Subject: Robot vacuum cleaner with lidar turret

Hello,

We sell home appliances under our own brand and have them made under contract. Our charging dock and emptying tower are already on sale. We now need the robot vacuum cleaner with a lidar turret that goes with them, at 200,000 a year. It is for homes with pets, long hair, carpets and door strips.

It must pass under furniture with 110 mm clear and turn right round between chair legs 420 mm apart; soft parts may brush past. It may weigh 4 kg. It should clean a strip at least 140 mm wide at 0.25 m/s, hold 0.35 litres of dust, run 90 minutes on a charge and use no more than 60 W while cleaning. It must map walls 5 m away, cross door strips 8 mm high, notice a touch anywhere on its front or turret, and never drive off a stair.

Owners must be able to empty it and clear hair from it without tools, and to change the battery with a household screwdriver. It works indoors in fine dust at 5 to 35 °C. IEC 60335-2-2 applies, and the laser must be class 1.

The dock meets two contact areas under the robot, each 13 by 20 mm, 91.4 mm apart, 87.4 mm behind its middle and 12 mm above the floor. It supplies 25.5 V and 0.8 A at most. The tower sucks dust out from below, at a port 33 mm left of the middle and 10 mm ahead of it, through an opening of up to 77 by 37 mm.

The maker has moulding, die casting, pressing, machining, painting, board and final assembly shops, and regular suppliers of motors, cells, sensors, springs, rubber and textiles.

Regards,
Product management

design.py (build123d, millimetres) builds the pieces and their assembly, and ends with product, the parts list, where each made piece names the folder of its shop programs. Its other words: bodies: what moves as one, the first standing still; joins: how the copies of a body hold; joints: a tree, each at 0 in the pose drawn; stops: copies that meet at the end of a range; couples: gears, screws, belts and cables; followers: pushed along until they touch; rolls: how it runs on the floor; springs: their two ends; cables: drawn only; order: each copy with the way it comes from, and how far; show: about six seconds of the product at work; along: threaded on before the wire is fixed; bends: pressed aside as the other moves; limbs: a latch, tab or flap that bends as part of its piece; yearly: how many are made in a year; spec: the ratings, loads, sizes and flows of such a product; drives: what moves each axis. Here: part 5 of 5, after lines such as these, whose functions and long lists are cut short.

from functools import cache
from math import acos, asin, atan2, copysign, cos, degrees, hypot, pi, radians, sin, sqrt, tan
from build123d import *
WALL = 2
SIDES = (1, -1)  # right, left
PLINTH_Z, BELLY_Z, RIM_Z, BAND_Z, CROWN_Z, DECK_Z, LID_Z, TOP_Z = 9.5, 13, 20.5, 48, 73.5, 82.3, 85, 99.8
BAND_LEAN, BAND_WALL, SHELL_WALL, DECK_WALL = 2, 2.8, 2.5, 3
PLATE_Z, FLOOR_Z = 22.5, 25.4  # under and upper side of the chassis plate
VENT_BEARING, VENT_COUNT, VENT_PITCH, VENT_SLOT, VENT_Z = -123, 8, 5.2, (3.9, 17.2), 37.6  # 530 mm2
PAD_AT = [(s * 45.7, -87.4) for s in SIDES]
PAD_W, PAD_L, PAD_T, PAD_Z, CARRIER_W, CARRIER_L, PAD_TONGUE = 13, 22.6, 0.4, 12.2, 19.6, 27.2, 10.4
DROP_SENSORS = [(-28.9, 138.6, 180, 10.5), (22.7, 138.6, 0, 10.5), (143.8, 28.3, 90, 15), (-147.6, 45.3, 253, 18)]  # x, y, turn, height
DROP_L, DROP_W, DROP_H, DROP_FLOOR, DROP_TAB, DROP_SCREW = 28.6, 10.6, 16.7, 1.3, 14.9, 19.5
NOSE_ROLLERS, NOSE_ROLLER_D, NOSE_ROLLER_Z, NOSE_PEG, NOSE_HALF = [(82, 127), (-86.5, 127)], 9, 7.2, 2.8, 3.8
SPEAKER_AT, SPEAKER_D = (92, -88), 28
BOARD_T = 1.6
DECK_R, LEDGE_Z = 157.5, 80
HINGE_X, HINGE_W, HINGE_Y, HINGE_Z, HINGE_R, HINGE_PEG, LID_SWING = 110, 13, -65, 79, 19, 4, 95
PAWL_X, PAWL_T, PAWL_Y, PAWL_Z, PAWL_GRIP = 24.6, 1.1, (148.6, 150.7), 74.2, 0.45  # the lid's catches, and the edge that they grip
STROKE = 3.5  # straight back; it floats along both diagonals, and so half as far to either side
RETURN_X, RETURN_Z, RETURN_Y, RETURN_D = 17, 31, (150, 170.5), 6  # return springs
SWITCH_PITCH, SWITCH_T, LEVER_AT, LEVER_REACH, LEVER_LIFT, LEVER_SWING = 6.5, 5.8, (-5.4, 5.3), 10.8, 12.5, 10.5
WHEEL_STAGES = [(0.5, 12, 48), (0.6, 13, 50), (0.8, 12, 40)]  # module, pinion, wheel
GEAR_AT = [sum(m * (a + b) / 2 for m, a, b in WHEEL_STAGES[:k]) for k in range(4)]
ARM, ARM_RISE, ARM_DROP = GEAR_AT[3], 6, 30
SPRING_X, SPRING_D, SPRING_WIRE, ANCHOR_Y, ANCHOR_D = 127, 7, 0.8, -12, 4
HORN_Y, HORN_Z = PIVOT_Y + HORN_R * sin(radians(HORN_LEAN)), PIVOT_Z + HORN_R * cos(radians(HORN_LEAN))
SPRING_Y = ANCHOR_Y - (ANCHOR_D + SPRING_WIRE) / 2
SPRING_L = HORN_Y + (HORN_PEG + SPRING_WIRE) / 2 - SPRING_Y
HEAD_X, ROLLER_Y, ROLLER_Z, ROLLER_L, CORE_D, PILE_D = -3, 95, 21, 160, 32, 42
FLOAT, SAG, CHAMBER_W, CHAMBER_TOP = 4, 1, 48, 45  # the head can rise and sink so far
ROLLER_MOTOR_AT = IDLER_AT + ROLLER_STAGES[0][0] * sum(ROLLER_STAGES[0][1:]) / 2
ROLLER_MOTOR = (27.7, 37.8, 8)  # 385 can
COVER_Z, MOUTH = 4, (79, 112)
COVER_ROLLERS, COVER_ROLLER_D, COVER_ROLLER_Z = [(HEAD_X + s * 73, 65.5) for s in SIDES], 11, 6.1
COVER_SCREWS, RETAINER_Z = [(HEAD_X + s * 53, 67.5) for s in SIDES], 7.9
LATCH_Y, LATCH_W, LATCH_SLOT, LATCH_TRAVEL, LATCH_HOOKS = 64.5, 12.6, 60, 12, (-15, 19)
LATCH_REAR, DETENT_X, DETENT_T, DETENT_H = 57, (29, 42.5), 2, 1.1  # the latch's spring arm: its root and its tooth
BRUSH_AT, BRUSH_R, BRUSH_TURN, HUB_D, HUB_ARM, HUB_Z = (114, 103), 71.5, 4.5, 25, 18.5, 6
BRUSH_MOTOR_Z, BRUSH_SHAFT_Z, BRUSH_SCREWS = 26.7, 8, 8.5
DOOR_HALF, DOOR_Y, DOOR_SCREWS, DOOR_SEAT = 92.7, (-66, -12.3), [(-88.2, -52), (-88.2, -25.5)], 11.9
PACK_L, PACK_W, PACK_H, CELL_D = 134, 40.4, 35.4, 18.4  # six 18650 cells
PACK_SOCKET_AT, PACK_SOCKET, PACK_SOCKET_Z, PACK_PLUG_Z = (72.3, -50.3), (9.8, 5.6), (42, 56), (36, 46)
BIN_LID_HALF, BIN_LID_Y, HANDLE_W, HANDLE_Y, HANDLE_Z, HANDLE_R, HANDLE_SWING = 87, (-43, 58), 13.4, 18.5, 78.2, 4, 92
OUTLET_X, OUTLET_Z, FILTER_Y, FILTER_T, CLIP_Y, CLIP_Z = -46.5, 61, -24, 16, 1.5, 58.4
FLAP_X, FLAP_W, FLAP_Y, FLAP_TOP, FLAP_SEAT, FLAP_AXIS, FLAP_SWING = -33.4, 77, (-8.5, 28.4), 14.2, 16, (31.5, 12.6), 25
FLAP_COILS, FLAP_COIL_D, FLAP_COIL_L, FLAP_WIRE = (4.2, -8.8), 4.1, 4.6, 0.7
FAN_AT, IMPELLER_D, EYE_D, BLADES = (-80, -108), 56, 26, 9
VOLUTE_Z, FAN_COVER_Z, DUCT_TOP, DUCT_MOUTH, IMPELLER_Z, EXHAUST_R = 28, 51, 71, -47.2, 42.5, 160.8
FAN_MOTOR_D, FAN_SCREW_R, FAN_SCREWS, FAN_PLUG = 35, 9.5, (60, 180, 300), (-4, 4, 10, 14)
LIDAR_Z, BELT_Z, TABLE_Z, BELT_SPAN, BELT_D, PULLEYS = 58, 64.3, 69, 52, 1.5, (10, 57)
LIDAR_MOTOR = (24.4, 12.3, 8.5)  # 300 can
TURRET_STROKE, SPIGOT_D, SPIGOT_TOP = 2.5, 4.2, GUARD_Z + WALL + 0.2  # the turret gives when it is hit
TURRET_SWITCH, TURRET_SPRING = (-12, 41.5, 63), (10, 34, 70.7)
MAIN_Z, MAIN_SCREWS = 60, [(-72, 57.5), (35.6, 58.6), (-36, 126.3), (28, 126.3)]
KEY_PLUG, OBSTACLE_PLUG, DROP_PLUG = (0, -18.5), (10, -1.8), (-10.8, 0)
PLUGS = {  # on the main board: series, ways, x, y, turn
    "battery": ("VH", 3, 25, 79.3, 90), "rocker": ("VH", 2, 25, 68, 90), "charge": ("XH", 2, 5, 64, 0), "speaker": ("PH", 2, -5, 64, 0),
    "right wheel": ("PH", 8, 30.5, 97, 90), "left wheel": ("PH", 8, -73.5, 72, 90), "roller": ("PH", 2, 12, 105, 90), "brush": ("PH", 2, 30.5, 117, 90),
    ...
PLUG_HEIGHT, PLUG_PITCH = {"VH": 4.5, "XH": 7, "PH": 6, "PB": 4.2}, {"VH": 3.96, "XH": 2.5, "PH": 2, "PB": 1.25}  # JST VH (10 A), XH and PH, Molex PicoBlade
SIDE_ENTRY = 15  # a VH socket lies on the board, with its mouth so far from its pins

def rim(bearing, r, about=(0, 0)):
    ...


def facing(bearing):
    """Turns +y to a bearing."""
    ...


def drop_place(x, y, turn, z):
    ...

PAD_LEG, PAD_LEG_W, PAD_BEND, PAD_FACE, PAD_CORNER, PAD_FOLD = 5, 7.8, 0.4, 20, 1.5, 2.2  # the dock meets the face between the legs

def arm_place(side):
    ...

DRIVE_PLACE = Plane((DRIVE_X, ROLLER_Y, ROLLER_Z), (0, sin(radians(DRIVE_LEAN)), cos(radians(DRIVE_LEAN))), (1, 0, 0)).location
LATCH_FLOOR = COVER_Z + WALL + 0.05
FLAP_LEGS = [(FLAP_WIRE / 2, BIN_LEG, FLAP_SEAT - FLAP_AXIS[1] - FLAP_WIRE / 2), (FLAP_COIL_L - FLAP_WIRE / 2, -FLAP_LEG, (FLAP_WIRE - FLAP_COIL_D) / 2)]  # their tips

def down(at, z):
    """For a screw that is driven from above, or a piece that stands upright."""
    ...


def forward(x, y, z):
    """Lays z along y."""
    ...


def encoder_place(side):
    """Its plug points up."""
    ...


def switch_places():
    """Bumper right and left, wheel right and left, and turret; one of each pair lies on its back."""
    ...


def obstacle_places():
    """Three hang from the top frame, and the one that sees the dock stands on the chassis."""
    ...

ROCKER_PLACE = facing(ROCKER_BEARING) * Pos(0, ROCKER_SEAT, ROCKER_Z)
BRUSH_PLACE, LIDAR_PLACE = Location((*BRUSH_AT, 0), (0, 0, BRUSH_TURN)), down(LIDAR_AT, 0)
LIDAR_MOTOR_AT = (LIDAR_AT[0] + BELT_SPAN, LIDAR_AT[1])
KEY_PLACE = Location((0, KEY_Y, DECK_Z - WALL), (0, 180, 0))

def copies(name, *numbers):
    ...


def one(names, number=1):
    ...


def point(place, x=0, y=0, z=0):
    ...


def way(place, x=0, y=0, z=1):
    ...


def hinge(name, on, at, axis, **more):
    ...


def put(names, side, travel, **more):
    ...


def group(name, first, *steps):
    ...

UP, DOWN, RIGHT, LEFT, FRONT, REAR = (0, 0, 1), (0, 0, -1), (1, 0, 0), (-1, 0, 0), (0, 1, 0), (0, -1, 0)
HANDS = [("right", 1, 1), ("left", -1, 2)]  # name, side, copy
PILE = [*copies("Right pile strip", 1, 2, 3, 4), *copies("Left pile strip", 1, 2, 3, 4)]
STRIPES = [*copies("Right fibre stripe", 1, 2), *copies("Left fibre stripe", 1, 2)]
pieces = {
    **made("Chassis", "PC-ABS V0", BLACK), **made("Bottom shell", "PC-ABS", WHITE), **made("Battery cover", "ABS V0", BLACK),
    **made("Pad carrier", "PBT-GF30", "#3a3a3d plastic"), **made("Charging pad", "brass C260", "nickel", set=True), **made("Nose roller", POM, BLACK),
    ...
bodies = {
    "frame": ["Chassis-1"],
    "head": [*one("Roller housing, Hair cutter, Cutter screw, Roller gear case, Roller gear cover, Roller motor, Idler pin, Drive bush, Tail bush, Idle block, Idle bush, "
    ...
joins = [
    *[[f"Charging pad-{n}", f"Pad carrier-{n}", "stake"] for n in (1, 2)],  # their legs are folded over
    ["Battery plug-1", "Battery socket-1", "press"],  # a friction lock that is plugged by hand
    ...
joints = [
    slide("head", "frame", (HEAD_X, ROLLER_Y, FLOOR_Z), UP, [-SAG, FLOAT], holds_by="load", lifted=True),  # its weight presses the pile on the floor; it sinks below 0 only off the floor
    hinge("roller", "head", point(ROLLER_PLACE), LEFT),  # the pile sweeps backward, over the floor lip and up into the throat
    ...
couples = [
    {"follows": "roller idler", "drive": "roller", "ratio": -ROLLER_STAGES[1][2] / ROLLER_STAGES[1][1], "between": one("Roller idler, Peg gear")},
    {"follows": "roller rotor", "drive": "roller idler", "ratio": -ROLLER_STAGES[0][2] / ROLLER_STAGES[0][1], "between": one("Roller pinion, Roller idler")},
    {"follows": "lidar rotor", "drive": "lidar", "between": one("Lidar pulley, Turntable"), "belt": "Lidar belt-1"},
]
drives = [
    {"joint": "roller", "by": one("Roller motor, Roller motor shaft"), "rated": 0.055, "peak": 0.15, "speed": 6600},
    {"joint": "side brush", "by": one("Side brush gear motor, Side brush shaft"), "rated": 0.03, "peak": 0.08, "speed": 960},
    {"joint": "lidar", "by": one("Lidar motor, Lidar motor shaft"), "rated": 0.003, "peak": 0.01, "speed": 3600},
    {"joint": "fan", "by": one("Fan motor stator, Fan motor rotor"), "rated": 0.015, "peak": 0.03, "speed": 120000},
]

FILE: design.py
stops = [
    {"joint": "head", "at": -SAG, "between": one("Roller housing, Chassis")}, {"joint": "head", "at": FLOAT, "between": one("Roller housing, Post washer")},
    *[{"joint": "latch", "at": at, "between": one("Latch, Roller cover")} for at in (-LATCH_TRAVEL, 0)],
    *[{"joint": "bumper", "at": at, "between": one("Bumper strip, Chassis")} for at in (0, STROKE)],
    {"joint": "turret", "at": 0, "between": one("Turret guard, Lidar base")}, {"joint": "turret", "at": TURRET_STROKE, "between": one("Turret guard, Top frame")},
    {"joint": "lid", "at": LID_SWING, "between": one("Lid hinge, Top frame")}, {"joint": "bin", "at": 0, "between": one("Bin, Chassis")},
    *[{"joint": "bin handle", "at": at, "between": one("Bin handle, Bin lid")} for at in (0, HANDLE_SWING)],
    {"joint": "flap", "at": 0, "between": one("Flap, Flap gasket")}, {"joint": "flap", "at": FLAP_SWING, "between": one("Flap, Hinge bar")},
]

springs = [{"copy": f"Flap spring-{n}", **{end: [body, point(Location((FLAP_X + x, *FLAP_AXIS)), *tip)] for end, body, tip in zip(("from", "to"), ("bin", "flap"), FLAP_LEGS)}}
           for n, x in enumerate(FLAP_COILS, 1)]  # 40 N mm together; the gasket and the flap's weight ask 22
springs += [{"copy": "Return spring-3", "from": ["frame", point(LIDAR_PLACE, *TURRET_SPRING)], "to": ["turret", point(LIDAR_PLACE * forward(*TURRET_SPRING), z=RETURN_Y[1] - RETURN_Y[0])]}]
limbs = [{"name": "latch detent", "of": "Latch-1", "box": [[DETENT_X[0] + 0.8, LATCH_REAR - 2, COVER_Z], [50, LATCH_REAR + DETENT_T + 0.3, RETAINER_Z]],
          "at": [DETENT_X[0], LATCH_REAR + DETENT_T / 2, LATCH_FLOOR], "axis": list(UP), "range": [0, 5]}]
followers, modules = [{"joint": "latch detent", "between": one("Latch, Roller cover"), "toward": -1},
                      {"joint": "turret switch", "between": ["Microswitch lever-5", "Turret guard-1"], "toward": -1}], []

for hand, s, n in HANDS:
    arm, cover, housing, place = f"{hand} suspension", f"{hand.title()} gear cover-1", f"{hand.title()} wheel housing-1", arm_place(s)
    shafts = [f"{hand} {name}" for name in ("rotor", "first gear", "second gear", "wheel")]
    gears, pair, out, inward = one("Wheel pinion, First gear, Second gear, Axle gear", n), (2 * n - 1, 2 * n), (s, 0, 0), (-s, 0, 0)
    inner, outer, pins = copies("Axle bearing inner ring", *pair), copies("Axle bearing outer ring", *pair), copies("Gear pin", *pair)
    motor_screws, cover_screws = copies("Wheel motor screw", *pair), copies("Gear cover screw", 3 * n - 2, 3 * n - 1, 3 * n)
    case, shaft, axle_name, spacer_name, rim_name, tyre_name = one("Gear case, Wheel motor shaft, Axle, Axle spacer, Wheel, Tyre", n)
    bodies |= {arm: [case, cover, *one("Wheel motor, Encoder", n), *outer, *pins, *motor_screws, *cover_screws],
               shafts[0]: [shaft, gears[0], f"Encoder magnet-{n}"], shafts[1]: [gears[1]], shafts[2]: [gears[2]], shafts[3]: [axle_name, gears[3], spacer_name, rim_name, tyre_name, *inner],
               f"{hand} cover roller": [f"Cover roller-{n}"], f"{hand} nose roller": [f"Nose roller-{n}"]}
    joins += [*[[name, case, "press"] for name in outer + pins], *[[name, axle_name, "press"] for name in (gears[3], rim_name, *inner)],
              [gears[0], shaft, "press"], [tyre_name, rim_name, "overmould"]]
    joints += [hinge(arm, "frame", point(place), RIGHT, range=[0, ARM_DROP], lifted=True),
               *[hinge(name, arm, point(place, x), LEFT) for name, x in zip(shafts, GEAR_AT)],
               hinge(f"{hand} cover roller", "head", (*COVER_ROLLERS[n - 1], COVER_ROLLER_Z), LEFT), hinge(f"{hand} nose roller", "frame", (*NOSE_ROLLERS[n - 1], NOSE_ROLLER_Z), LEFT)]
    couples += [{"follows": shafts[k], "drive": shafts[k + 1], "ratio": -WHEEL_STAGES[k][2] / WHEEL_STAGES[k][1], "between": gears[k:k + 2]} for k in (2, 1, 0)]
    drives += [{"joint": shafts[3], "by": [f"Wheel motor-{n}", shaft], "rated": 0.17, "peak": 0.6, "speed": 480}]
    stops += [{"joint": arm, "at": 0, "between": [case, housing]}, {"joint": arm, "at": ARM_DROP, "between": [cover, housing]}]
    springs += [{"copy": f"Suspension spring-{n}", "from": ["frame", [s * SPRING_X, SPRING_Y, HORN_Z]], "to": [arm, [s * SPRING_X, SPRING_Y + SPRING_L, HORN_Z]]},
                {"copy": f"Return spring-{n}", "from": ["frame", [s * RETURN_X, RETURN_Y[0], RETURN_Z]], "to": ["bumper", [s * RETURN_X, RETURN_Y[1], RETURN_Z]]}]
    limbs += [{"name": f"{hand} lid catch", "of": "Light guide-1", "box": [[s * PAWL_X - 1.8, PAWL_Y[0] - 1, PAWL_Z - 4], [s * PAWL_X + 1.8, PAWL_Y[1] + 1, LEDGE_Z + 0.3]],
               "at": [s * (PAWL_X - 0.2 - PAWL_T / 2), PAWL_Y[0], LEDGE_Z + 0.6], "axis": [0, s, 0], "range": [0, 5]}]
    followers += [{"joint": f"{hand} lid catch", "between": one("Light guide, Top frame"), "toward": -1},
                  {"joint": f"{hand} bumper switch", "between": [f"Microswitch lever-{n}", "Bumper-1"], "toward": -1},
                  {"joint": f"{hand} wheel switch", "between": [f"Microswitch lever-{n + 2}", cover], "toward": -1}]
    modules += [
        group(f"{hand} axle", axle_name, put(gears[3], inward, 30)),
        group(f"{hand} wheel", rim_name, {"put": [tyre_name], "in_place": "poured"}),  # the tyre is injection moulded over the wheel
        group(f"{hand} wheel module", case, put([inner[0], outer[0]], out, 20), put(spacer_name, inward, 12), put([inner[1], outer[1]], inward, 10), put(pins, out, 20),
              put(one("Wheel motor, Wheel motor shaft, Encoder, Encoder magnet", n), inward, 35), put(motor_screws, out, 20), put(gears[0], out, 20),
              put(gears[1], out, 20), put(f"@{hand} axle", out, 35),
              put(f"@{hand} wheel", inward, 25),  # pressed on while the case is open, with an anvil under the axle's head
              put(gears[2], out, 20), put(cover, out, 20), put(cover_screws, out, 10)),  # pins and teeth are greased as in the roller's drive
        put(f"@{hand} wheel module", UP, 80), put(housing, UP, 70), put(copies("Housing screw", 3 * n - 2, 3 * n - 1, 3 * n), UP, 50),
        put(one("Microswitch, Microswitch lever", n + 2), UP, 15), put(f"Switch screw-{n + 2}", UP, 15), put(f"Suspension spring-{n}", UP, 15)]

order = [
    {"put": ["Chassis-1"]}, put("Battery pad-1", DOWN, 45), put("Speaker-1", UP, 60), put("Felt washer-1", DOWN, 20),
    put("Battery socket-1", DOWN, 50), *[{"put": [f"Bin pad-{n}"], "path": [[-s * 5, 0, 0], [0, 0, 40]]} for _, s, n in HANDS],
    *[put(one("Microswitch, Microswitch lever", n), UP, 60) for n in (1, 2)], put(copies("Switch screw", 1, 2), UP, 60), put(copies("Return spring", 1, 2), UP, 60),
    *[group(f"contact {n}", f"Pad carrier-{n}", put(f"Charging pad-{n}", DOWN, 10)) for n in (1, 2)], put(["@contact 1", "@contact 2"], UP, 70), put(copies("Carrier screw", 1, 2), UP, 60),
    group("caster", "Caster swivel-1", put("Caster wheel-1", DOWN, 20), put("Caster pin-1", RIGHT, 40)), put("@caster", DOWN, 25), put("Caster stem-1", DOWN, 35),
    put(one("Side brush gear motor, Side brush shaft"), UP, 70), put(copies("Brush motor screw", 1, 2), DOWN, 25),
    put(copies("Drop sensor window", 1, 2, 3, 4), UP, 70), put(copies("Drop sensor baffle", 1, 2, 3, 4), UP, 70),
    put(copies("Drop sensor board", 1, 2, 3, 4), UP, 55), put(copies("Drop sensor screw", 1, 2, 3, 4), UP, 60),
    group("head", "Roller housing-1", put("Hair cutter-1", UP, 20), put("Cutter screw-1", UP, 12), put("Roller gear case-1", RIGHT, 10),
          group("inlet", "Inlet plate-1", put("Port seal-1", REAR, 10), put("Inlet bellows-1", FRONT, 10)), put("@inlet", REAR, 10),
          put(copies("Roller case screw", 1, 2), RIGHT, 20), put(one("Drive bush, Idler pin"), RIGHT, 16),
          put(one("Roller motor, Roller motor shaft"), LEFT, 20), put(copies("Roller motor screw", 1, 2), RIGHT, 15), put("Roller pinion-1", RIGHT, 10),
          group("peg", "Peg gear-1", put("Peg pin-1", RIGHT, 12)), put("@peg", RIGHT, 20),
          put("Roller idler-1", RIGHT, 15),  # its pin and all teeth get a synthetic (PAO) grease for plastics
          group("drive cover", "Roller gear cover-1", put("Tail bush-1", RIGHT, 6)), put("@drive cover", RIGHT, 10), put(copies("Roller gear cover screw", 1, 2, 3), RIGHT, 10)),
    put("@head", UP, 80), put(copies("Post washer", 1, 2, 3, 4), UP, 45), put(copies("Post screw", 1, 2, 3, 4), UP, 55),
    *modules,
    group("fan", "Volute-1", put(one("Fan motor stator, Fan motor rotor"), UP, 30), put(copies("Fan motor screw", 1, 2, 3), DOWN, 10), put("Impeller-1", UP, 15),
          put("Exhaust foam-1", UP, 25), put("Fan cover-1", UP, 10), put("Fan duct-1", UP, 10), put("Port seal-2", FRONT, 10), put(copies("Grommet", 1, 2, 3), UP, 25),
          put("Vent tape-1", (*rim(VENT_BEARING, 1), 0), 15)),
    put(copies("Grommet sleeve", 1, 2, 3), UP, 30), put("@fan", UP, 60), put(copies("Fan washer", 1, 2, 3), UP, 30), put(copies("Fan screw", 1, 2, 3), UP, 40),
    put("Infrared board-4", UP, 25), put("Sensor hood-4", UP, 25), put("Infrared board screw-4", UP, 35),
    group("lidar", "Lidar base-1", put(one("Rotary link stator, Rotary link rotor"), DOWN, 25), put(one("Lidar bearing inner ring, Lidar bearing outer ring"), UP, 20),
          put(one("Lidar motor, Lidar motor shaft"), DOWN, 15), put(copies("Lidar motor screw", 1, 2), UP, 20), put("Lidar pulley-1", UP, 20), put("Turntable-1", UP, 20),
          {"put": ["Lidar belt-1"], "in_place": "wound"}, put("Lidar scanner-1", UP, 15), put(copies("Scanner screw", 1, 2, 3), UP, 35),
          put(one("Microswitch, Microswitch lever", 5), UP, 15), put("Switch screw-5", UP, 30), put("Return spring-3", UP, 15)),
    put("@lidar", UP, 40), put(copies("Lidar screw", 1, 2, 3, 4), UP, 50),
    group("turret", "Turret guard-1", put("Turret cap-1", UP, 12)), put("@turret", UP, 25), put(copies("Guard washer", 1, 2, 3), UP, 30), put(copies("Guard screw", 1, 2, 3), UP, 35),
    put("Main board-1", UP, 45), put(copies("Main board screw", 1, 2, 3, 4), UP, 50),
    group("top", "Top frame-1", put("Rear window-1", REAR, 10), put(copies("Lid hinge", 1, 2), UP, 30), put("Rear panel-1", UP, 15), put(copies("Panel screw", *range(1, 7)), DOWN, 40),
          put(copies("Infrared board", 1, 2, 3), DOWN, 20), put(copies("Sensor hood", 1, 2, 3), DOWN, 20), put(copies("Infrared board screw", 1, 2, 3), DOWN, 30)),
    put("@top", UP, 60), put(copies("Deck screw", 1, 2), DOWN, 80),
    group("shell", "Bottom shell-1", put(copies("Nose roller", 1, 2), UP, 70)),
    put("@shell", DOWN, 75), put(copies("Shell screw", *range(1, 13)), DOWN, 30), put(copies("Deep screw", *range(1, 7)), DOWN, 80),
    put(one("Power switch, Power switch rocker"), way(ROCKER_PLACE, 0, 1, 0), 30),
    group("keys", "Key panel-1", put("Key board-1", DOWN, 10)), put("@keys", UP, 25),
    group("bumper", "Bumper-1", put("Bumper band-1", UP, 15), put("Front window-1", FRONT, 15), put(one("Right window, Left window"), UP, 25), put("Bumper crown-1", UP, 10)),
    put("@bumper", FRONT, 180), put("Bumper strip-1", DOWN, 25), put(copies("Strip screw", *range(1, 9)), DOWN, 30),
    put("Battery plug-1", DOWN, 40), put("Battery-1", DOWN, 50),
    {"put": ["Battery cover-1"], "turn": {"at": [DOOR_HALF, 0, PLINTH_Z + SHELL_WALL], "axis": list(REAR), "angle": 2}, "path": [[-3, 0, 0], [0, 0, -20]]},
    put(copies("Battery cover screw", 1, 2), DOWN, 25),
    group("roller", "Roller core-1", put("Drive cap-1", RIGHT, 12), put("Idle cap-1", LEFT, 14), put("Roller pin-1", LEFT, 12),
          *[{"put": [name], "in_place": "wound"} for name in PILE + STRIPES], group("idle end", "Idle block-1", put("Idle bush-1", LEFT, 8)), put("@idle end", LEFT, 8)),
    {"put": ["@roller"], "path": [[-3.2, 0, 0], [0, 0, -50]]},
    put("Latch retainer-1", DOWN, 20), {"put": ["Latch-1"], "path": [[-LATCH_TRAVEL, 0, 0], [0, 0, -25]]},
    *[group(f"cover roller {n}", f"Cover roller-{n}", put(f"Cover roller pin-{n}", RIGHT, 22)) for n in (1, 2)],
    group("roller cover", "Roller cover-1", put("Floor lip-1", DOWN, 8), put(["@cover roller 1", "@cover roller 2"], UP, 18)),
    put("@roller cover", DOWN, 25), put(copies("Retainer screw", 1, 2), DOWN, 15),
    group("side brush", "Side brush hub-1", put(copies("Tuft", 1, 2, 3), UP, 20)), put("@side brush", DOWN, 25), put("Hub screw-1", DOWN, 15),
    group("bin lid", "Bin lid-1", put("Lid gasket-1", DOWN, 20), put("Bin magnet-1", UP, 15), put("Bin handle-1", UP, 15), put("Handle pin-1", RIGHT, 22), put("Handle pin-2", LEFT, 22)),
    group("flap", "Flap-1", put("Keeper-1", DOWN, 5), *[{"put": [name], "in_place": "threaded"} for name in copies("Flap spring", 1, 2)]),
    group("bin", "Bin-1", put("Inlet flap-1", UP, 45), put("Flap gasket-1", DOWN, 10), put("@flap", DOWN, 10), put("Hinge bar-1", DOWN, 10), put(copies("Hinge bar screw", 1, 2), DOWN, 15),
          put(one("Filter, Filter frame"), UP, 25), put("@bin lid", UP, 22)),
    put("@bin", UP, 95),
    group("lid", "Lid-1", put("Light guide-1", DOWN, 10)), put("@lid", UP, 25),
]


def plug(name, pin, out=0):
    """The mouth of a socket on the main board, at a pin, or a point some way out of it."""
    series, ways, x, y, turn = PLUGS[name]
    mouth = (-SIDE_ENTRY - out, PLUG_HEIGHT[series]) if series == "VH" else (0, PLUG_HEIGHT[series] + out)
    return (Location((x, y, MAIN_Z + BOARD_T), (0, 0, turn)) * Pos((pin - (ways + 1) / 2) * PLUG_PITCH[series], *mouth)).position


def wire(d, colour, body, path):
    """A wire along a path with round bends; it starts on a body and ends on the frame."""
    stations = [(path[0], (path[1] - path[0]).normalized())]
    for before, corner, after in zip(path, path[1:], path[2:]):
        come, go = (corner - before).normalized(), (after - corner).normalized()
        tangent = 3.2 * d * tan(radians(come.get_angle(go)) / 2)
        stations += [(corner - come * tangent, come), (corner + go * tangent, go)]
    stations.append((path[-1], (path[-1] - path[-2]).normalized()))
    return {"d": d, "finish": f"{colour} plastic",
            "through": [[body if k < 2 else "frame", [round(v, 2) for v in spot], [round(v, 3) for v in along]] for k, (spot, along) in enumerate(stations)]}


def lead(d, colours, body, place, at, heading, run, corners, socket, pins, rise, apart=(0, 0, 0)):
    """One wire, or two side by side, that leave a terminal for some run, pass the corners, and go straight into the pins of a socket.
    Of two, the first starts on the side that apart points to."""
    start, (before, end) = Vector(point(place, *at)), [(plug(socket, pins[0], out) + plug(socket, pins[-1], out)) / 2 for out in (rise, 0)]
    path = [start, start + Vector(way(place, *heading)) * run, *map(Vector, corners), before, end]
    sides = [(b - a).cross(c - b).normalized() * 0.55 * d * (len(pins) - 1) for a, b, c in zip(path[1:], path[2:], path[3:-1])]
    shifts = [plug(socket, pins[0]) - end] * 2
    for side in sides[::-1] + [Vector(way(place, *apart))] * 2:
        shifts.insert(0, side * copysign(1, side.dot(shifts[0])))
    if shifts[0].dot(Vector(way(place, *apart))) < 0:  # half a twist brings each core to its own pin
        twist = max(range(1, len(shifts)), key=lambda k: shifts[k - 1].get_angle(shifts[k]))
        shifts[:twist] = [-shift for shift in shifts[:twist]]
    return [wire(d, colour, body, [spot + shift * s for spot, shift in zip(path, shifts)]) for s, colour in zip(SIDES, colours.split())]


SWITCHES, EYES = switch_places(), obstacle_places()
DROPS = [drop_place(*sensor) * Pos(*DROP_PLUG, DROP_H + BOARD_T) for sensor in DROP_SENSORS]
BRUSH_TABS, ROLLER_TABS = down(BRUSH_AT, BRUSH_MOTOR_Z + 42) * facing(degrees(atan2(*BRUSH_AT))), DRIVE_PLACE * Pos(ROLLER_MOTOR_AT, 0, -ROLLER_MOTOR[1] - 3)
LIDAR_TABS, PAD_TIP = down(LIDAR_MOTOR_AT, LIDAR_Z - LIDAR_MOTOR[1] - 2.5), (0, PAD_L / 2 - 2, PAD_FOLD + PAD_T)
SWITCH_PINS, ALONG_X, ALONG_Y = (2.54, 0, 0), (-PLUG_PITCH["PB"] / 2, 0, 0), (0, -PLUG_PITCH["PB"] / 2, 0)
SWITCH_PIN = (-SWITCH_PINS[0], -5, SWITCH_T / 2)  # between the common, under the lever's hinge, and the normally open contact in the middle
SMALL_MOUTH = (0, -PLUG_PITCH["PB"], PLUG_HEIGHT["PB"])  # between pins 1 and 2, which carry 3.3 V and ground on all small boards
EYE_MOUTH = (OBSTACLE_PLUG[0] - PLUG_PITCH["PB"], OBSTACLE_PLUG[1], BOARD_T + PLUG_HEIGHT["PB"])
KEY_MOUTH = (KEY_PLUG[0] - 1.5 * PLUG_PITCH["PB"], KEY_PLUG[1] - 2.5, BOARD_T + 1.7)

# Rails: the pack gives 21.9 V (25.2 V full) and 4.9 A at most, through its plug in the pocket (8.5 A), a 5 A fuse and the power switch, on contacts of 10 A.
#   The dock, whose supply is limited to 25.5 V and 0.8 A, charges it through the pads, a fuse, a MOSFET and a diode, on the pack's side of the power switch.
#   The dock's own voltage turns the MOSFET on, so a flat pack charges too; the controller turns it off when the pack is full, hot or cold, and the pack's protection board does so without it.
#   5 V, 1.2 A, from a step-down converter: processor and radio module, lidar head and motor, speaker. 3.3 V, 0.2 A, from a regulator: controller, sensors, encoders, keys.
# Wheels: a DRV8870 bridge each (0.53 A peak, which spares the gears) and two Hall inputs, by the plugs "right wheel" and "left wheel", which also take the wheel switches.
# Roller (1.5 A peak) and side brush (0.4 A peak): a DRV8870 each with a shunt that finds jams, by "roller" and "brush". The motors brake by being shorted.
# Fan: its own driver, 1.6 A from the pack, with a PWM line and a speed line, by "fan". It and the roller run only while the board's Hall sensor finds the bin's magnet.
# Lidar: a MOSFET for its motor, and 5 V and a serial line across the rotary link, by "lidar". The scanner counts the base's vanes, and sends its bearing with each range.
# Drop and infrared sensors, bumper and turret switches and keys go to the controller's inputs by the plugs of their names. The power switch cuts all drives, on the dock too.
cables = [
    *[wire(1.6, colour, "frame", [Vector(*spot) for spot in ((PACK_L / 2, y, 27), (x, y, 27), (x, y, 14.5), (x, PACK_SOCKET_AT[1], 14.5), (x, PACK_SOCKET_AT[1], PACK_PLUG_Z[0]))])
      for colour, x, y in (("red", PACK_SOCKET_AT[0], -22), ("black", PACK_SOCKET_AT[0] + 3, -19.5))],  # slack enough to draw the pack out and reach its plug
    *lead(1.6, "red", "frame", down(PACK_SOCKET_AT, PACK_SOCKET_Z[1]), (0, 0, 0), UP, 5, [(88, -44, 65), (87, 46, 63)], "battery", [1], 2),
    *lead(1.6, "black", "frame", down(PACK_SOCKET_AT, PACK_SOCKET_Z[1]), (3, 0, 0), UP, 6, [(89, -46, 61), (90, 49, 65)], "battery", [3], 2.5),
    *lead(1.5, "red black", "right suspension", encoder_place(1), (11, 0, -3.7), RIGHT, 3.5, [(38, 90, 73)], "right wheel", [1, 2], 6, (0, 1, 0)),
    *lead(1.5, "red black", "left suspension", encoder_place(-1), (11, 0, -3.7), RIGHT, 6, [(-84, 75, 68), (-82, 70, 76)], "left wheel", [1, 2], 3.5, (0, -1, 0)),
    *lead(1.8, "red", "frame", ROCKER_PLACE, (5, -21, 0), REAR, 7, [(96, -51, 33), (91, -41, 36), (88, 49, 60), (55, 64, 63)], "rocker", [1], 4),
    *lead(1.8, "red", "frame", ROCKER_PLACE, (-5, -21, 0), REAR, 6.5, [(120, -62, 52), (103, -14, 69), (87, -18, 70), (87, 62, 67), (76, 63, 70)], "rocker", [2], 2),
    *lead(1.2, "red black", "frame", down(FAN_AT, VOLUTE_Z + WALL), (0, FAN_PLUG[3], -3.3), FRONT, 27.5, [(-89, -38, 29), (-89, 59, 67)], "fan", [1, 2], 6, (-1, 0, 0)),
    *lead(1.1, "red black", "frame", LIDAR_PLACE, (0, 0, LIDAR_Z - 5), DOWN, 11, [(-25, -86, 47), (-72, -57, 44), (-88, -42, 51), (-91, 75, 74), (-89, 79, 77), (-66, 81, 73)], "lidar", [3, 4], 10.5, (0.6, 0, 0)),
    *lead(1.2, "red", "frame", LIDAR_TABS, (LIDAR_MOTOR[0] / 3, 0, 0), DOWN, 4.5, [(-62, -64, 42), (-87, -43, 43), (-87, 45, 62), (-75, 61, 68)], "lidar", [2], 8.5),
    *lead(1.2, "black", "frame", LIDAR_TABS, (-LIDAR_MOTOR[0] / 3, 0, 0), DOWN, 5.5, [(-87, -55, 47), (-91, 42, 57), (-75, 76, 72)], "lidar", [1], 7),
    *lead(1.6, "red", "frame", down(PAD_AT[0], PAD_Z), PAD_TIP, UP, 17, [(87, -55, 36), (89, 4, 41), (88, 45, 52), (74, 68, 64), (39, 83, 75)], "charge", [2], 6),
    *lead(1.6, "black", "frame", down(PAD_AT[1], PAD_Z), PAD_TIP, UP, 13, [(-84, -53, 34), (-91, -43, 38), (-91, 48, 52), (-74, 60, 67), (-28, 66, 75), (-9, 67, 75)], "charge", [1], 5.5),
    *lead(0.9, "red black", "frame", down(SPEAKER_AT, FLOOR_Z), (0, 0, 5), UP, 3.5, [(91, -30, 60), (92, 54, 52), (40, 49, 63), (23, 62, 65), (11, 71, 73)], "speaker", [1, 2], 3.5, (2, 0, 0)),
    *lead(0.9, "yellow black", "frame", EYES[3], EYE_MOUTH, UP, 3, [(-34, -123, 65), (-48, -83, 50), (-89, -43, 46), (-92.5, 45.5, 66), (-50, 58, 68)], "infrared 4", [1, 2], 4, ALONG_X),
    *lead(1.4, "red", "head", ROLLER_TABS, (ROLLER_MOTOR[0] / 3, 0, 0), FRONT, 4.5, [(27, 100, 72)], "roller", [2], 5),
    *lead(1.4, "black", "head", ROLLER_TABS, (-ROLLER_MOTOR[0] / 3, 0, 0), FRONT, 4.5, [(35, 99, 69), (25, 98, 72)], "roller", [1], 5),
    *lead(1.2, "red", "frame", BRUSH_TABS, (0, 8, 0), UP, 5, [(87, 120, 73)], "brush", [2], 4.5),
    *lead(1.2, "black", "frame", BRUSH_TABS, (0, -8, 0), UP, 2.5, [(101, 104, 77), (64, 113, 76)], "brush", [1], 4),
    *lead(0.9, "grey black", "frame", SWITCHES[2], SWITCH_PIN, REAR, 3.5, [(110, 41, 73), (74, 70, 58), (66, 72, 60), (52, 87, 74)], "right wheel", [7, 8], 7.5, SWITCH_PINS),
    *lead(0.9, "grey black", "frame", SWITCHES[3], SWITCH_PIN, REAR, 2.5, [(-113, 40, 72), (-93, 64, 74)], "left wheel", [7, 8], 8, SWITCH_PINS),
    *lead(0.9, "grey black", "frame", SWITCHES[0], SWITCH_PIN, REAR, 2.5, [(85, 124, 39), (43, 129, 76)], "bumper 1", [1, 2], 7.5, SWITCH_PINS),
    *lead(0.9, "grey black", "frame", SWITCHES[1], SWITCH_PIN, REAR, 3.5, [(-85, 119, 42), (-66, 127, 60), (-61, 127, 71)], "bumper 2", [1, 2], 4.5, SWITCH_PINS),
    *lead(0.9, "white black", "frame", DROPS[0], SMALL_MOUTH, UP, 2, [(-31, 144, 51), (-42, 151, 70)], "drop 1", [1, 2], 5.5, ALONG_Y),
    *lead(0.9, "white black", "frame", DROPS[1], SMALL_MOUTH, UP, 1.5, [(13, 146, 51), (13, 149, 71)], "drop 2", [1, 2], 4.5, ALONG_Y),
    *lead(0.9, "white black", "frame", DROPS[2], SMALL_MOUTH, UP, 3.5, [(140, 34, 64), (123, 43, 74), (59, 74, 75), (18, 67, 74)], "drop 3", [1, 2], 2, ALONG_Y),
    *lead(0.9, "white black", "frame", DROPS[3], SMALL_MOUTH, UP, 4, [(-138, 84, 53), (-107, 96, 67), (-95, 100, 70)], "drop 4", [1, 2], 5, ALONG_Y),
    *lead(0.9, "yellow black", "frame", EYES[0], EYE_MOUTH, UP, 5, [(-18, 148, 53), (-17, 148, 71)], "infrared 1", [1, 2], 4.5, ALONG_X),
    *lead(0.9, "yellow black", "frame", EYES[1], EYE_MOUTH, UP, 1.5, [(140, 85, 39), (104, 89, 63), (90, 125, 68)], "infrared 2", [1, 2], 7.5, ALONG_X),
    *lead(0.9, "yellow black", "frame", EYES[2], EYE_MOUTH, UP, 11.5, [(-154, 43, 53), (-138, 77, 60), (-123, 86, 60)], "infrared 3", [1, 2], 4.5, ALONG_X),
    *lead(0.9, "white black", "frame", KEY_PLACE, KEY_MOUTH, REAR, 22, [(-20, 119, 63), (-7, 82, 75)], "keys", [1, 2], 3.5, ALONG_X),  # a loop of 120: the panel lies beside its opening while this is plugged
    *lead(0.9, "grey black", "frame", SWITCHES[4], SWITCH_PIN, REAR, 2.5, [(-20, -87, 72), (-91, -48, 73), (-87, 60, 68), (-39, 71, 73)], "turret", [1, 2], 2.5, SWITCH_PINS),
    *[{"d": 1.1, "finish": f"{colour} plastic", "through": [["lidar", point(LIDAR_PLACE, s * 0.6, 0, TABLE_Z + WALL + z), list(UP)] for z in (0, 8)]}
      for s, colour in zip(SIDES, ("red", "black"))],
]

product = {
    "name": "Robot vacuum cleaner with lidar turret",
    "yearly": 200000,
    "pieces": pieces, "bodies": bodies, "joins": joins, "joints": joints, "stops": stops, "couples": couples, "limbs": limbs, "followers": followers,
    # The bin presses the seals' lips aside as it goes in, and the head carries the bellows' front flange, which is glued to its throat
    "bends": [*[[name, "Bin-1"] for name in copies("Port seal", 1, 2)], one("Inlet bellows, Roller housing"), one("Flap gasket, Flap")],
    "springs": springs, "drives": drives, "cables": cables, "order": order,
    "rolls": {"along": list(FRONT), "wheels": [["right wheel", "Tyre-1"], ["left wheel", "Tyre-2"], ["caster wheel", "Caster wheel-1"]]},
    "show": [
        {"move": {"roll": 300, "roller": 1800, "side brush": 720, "lidar": 1080, "fan": 3600}, "seconds": 2.5, "steady": True},
        {"move": {"bumper": STROKE, "turret": TURRET_STROKE, "head": FLOAT}, "seconds": 0.4},
        {"move": {"roll": 150, "bumper": 0, "turret": 0, "head": 0, "caster swivel": 360, "roller": 2880, "side brush": 1080, "lidar": 1800, "fan": 7200}, "seconds": 1.2},
        {"move": {"lid": LID_SWING}, "seconds": 0.8}, {"move": {"bin handle": 90}, "seconds": 0.4}, {"move": {"bin": 80}, "seconds": 0.9},
    ],
    "spec": {"size": [None, None, TOP_Z], "grams": 3400, "volts": 21.9, "watts": 60, "run_hours": 1.5,
             # The air goes on through the filter, which lies between these two passages, and out through the foam and the louvres
             "flows": [{"of": "air", "in": [HEAD_X + 14, MOUTH[0] + 2, COVER_Z + 1], "out": [0, FILTER_Y + FILTER_T, OUTLET_Z], "bore": 4},
                       {"of": "air", "in": [OUTLET_X, FILTER_Y - FILTER_T + 3, OUTLET_Z], "out": [*[round(v, 1) for v in rim(VENT_BEARING, EXHAUST_R - 5)], IMPELLER_Z], "bore": 6}]},
}
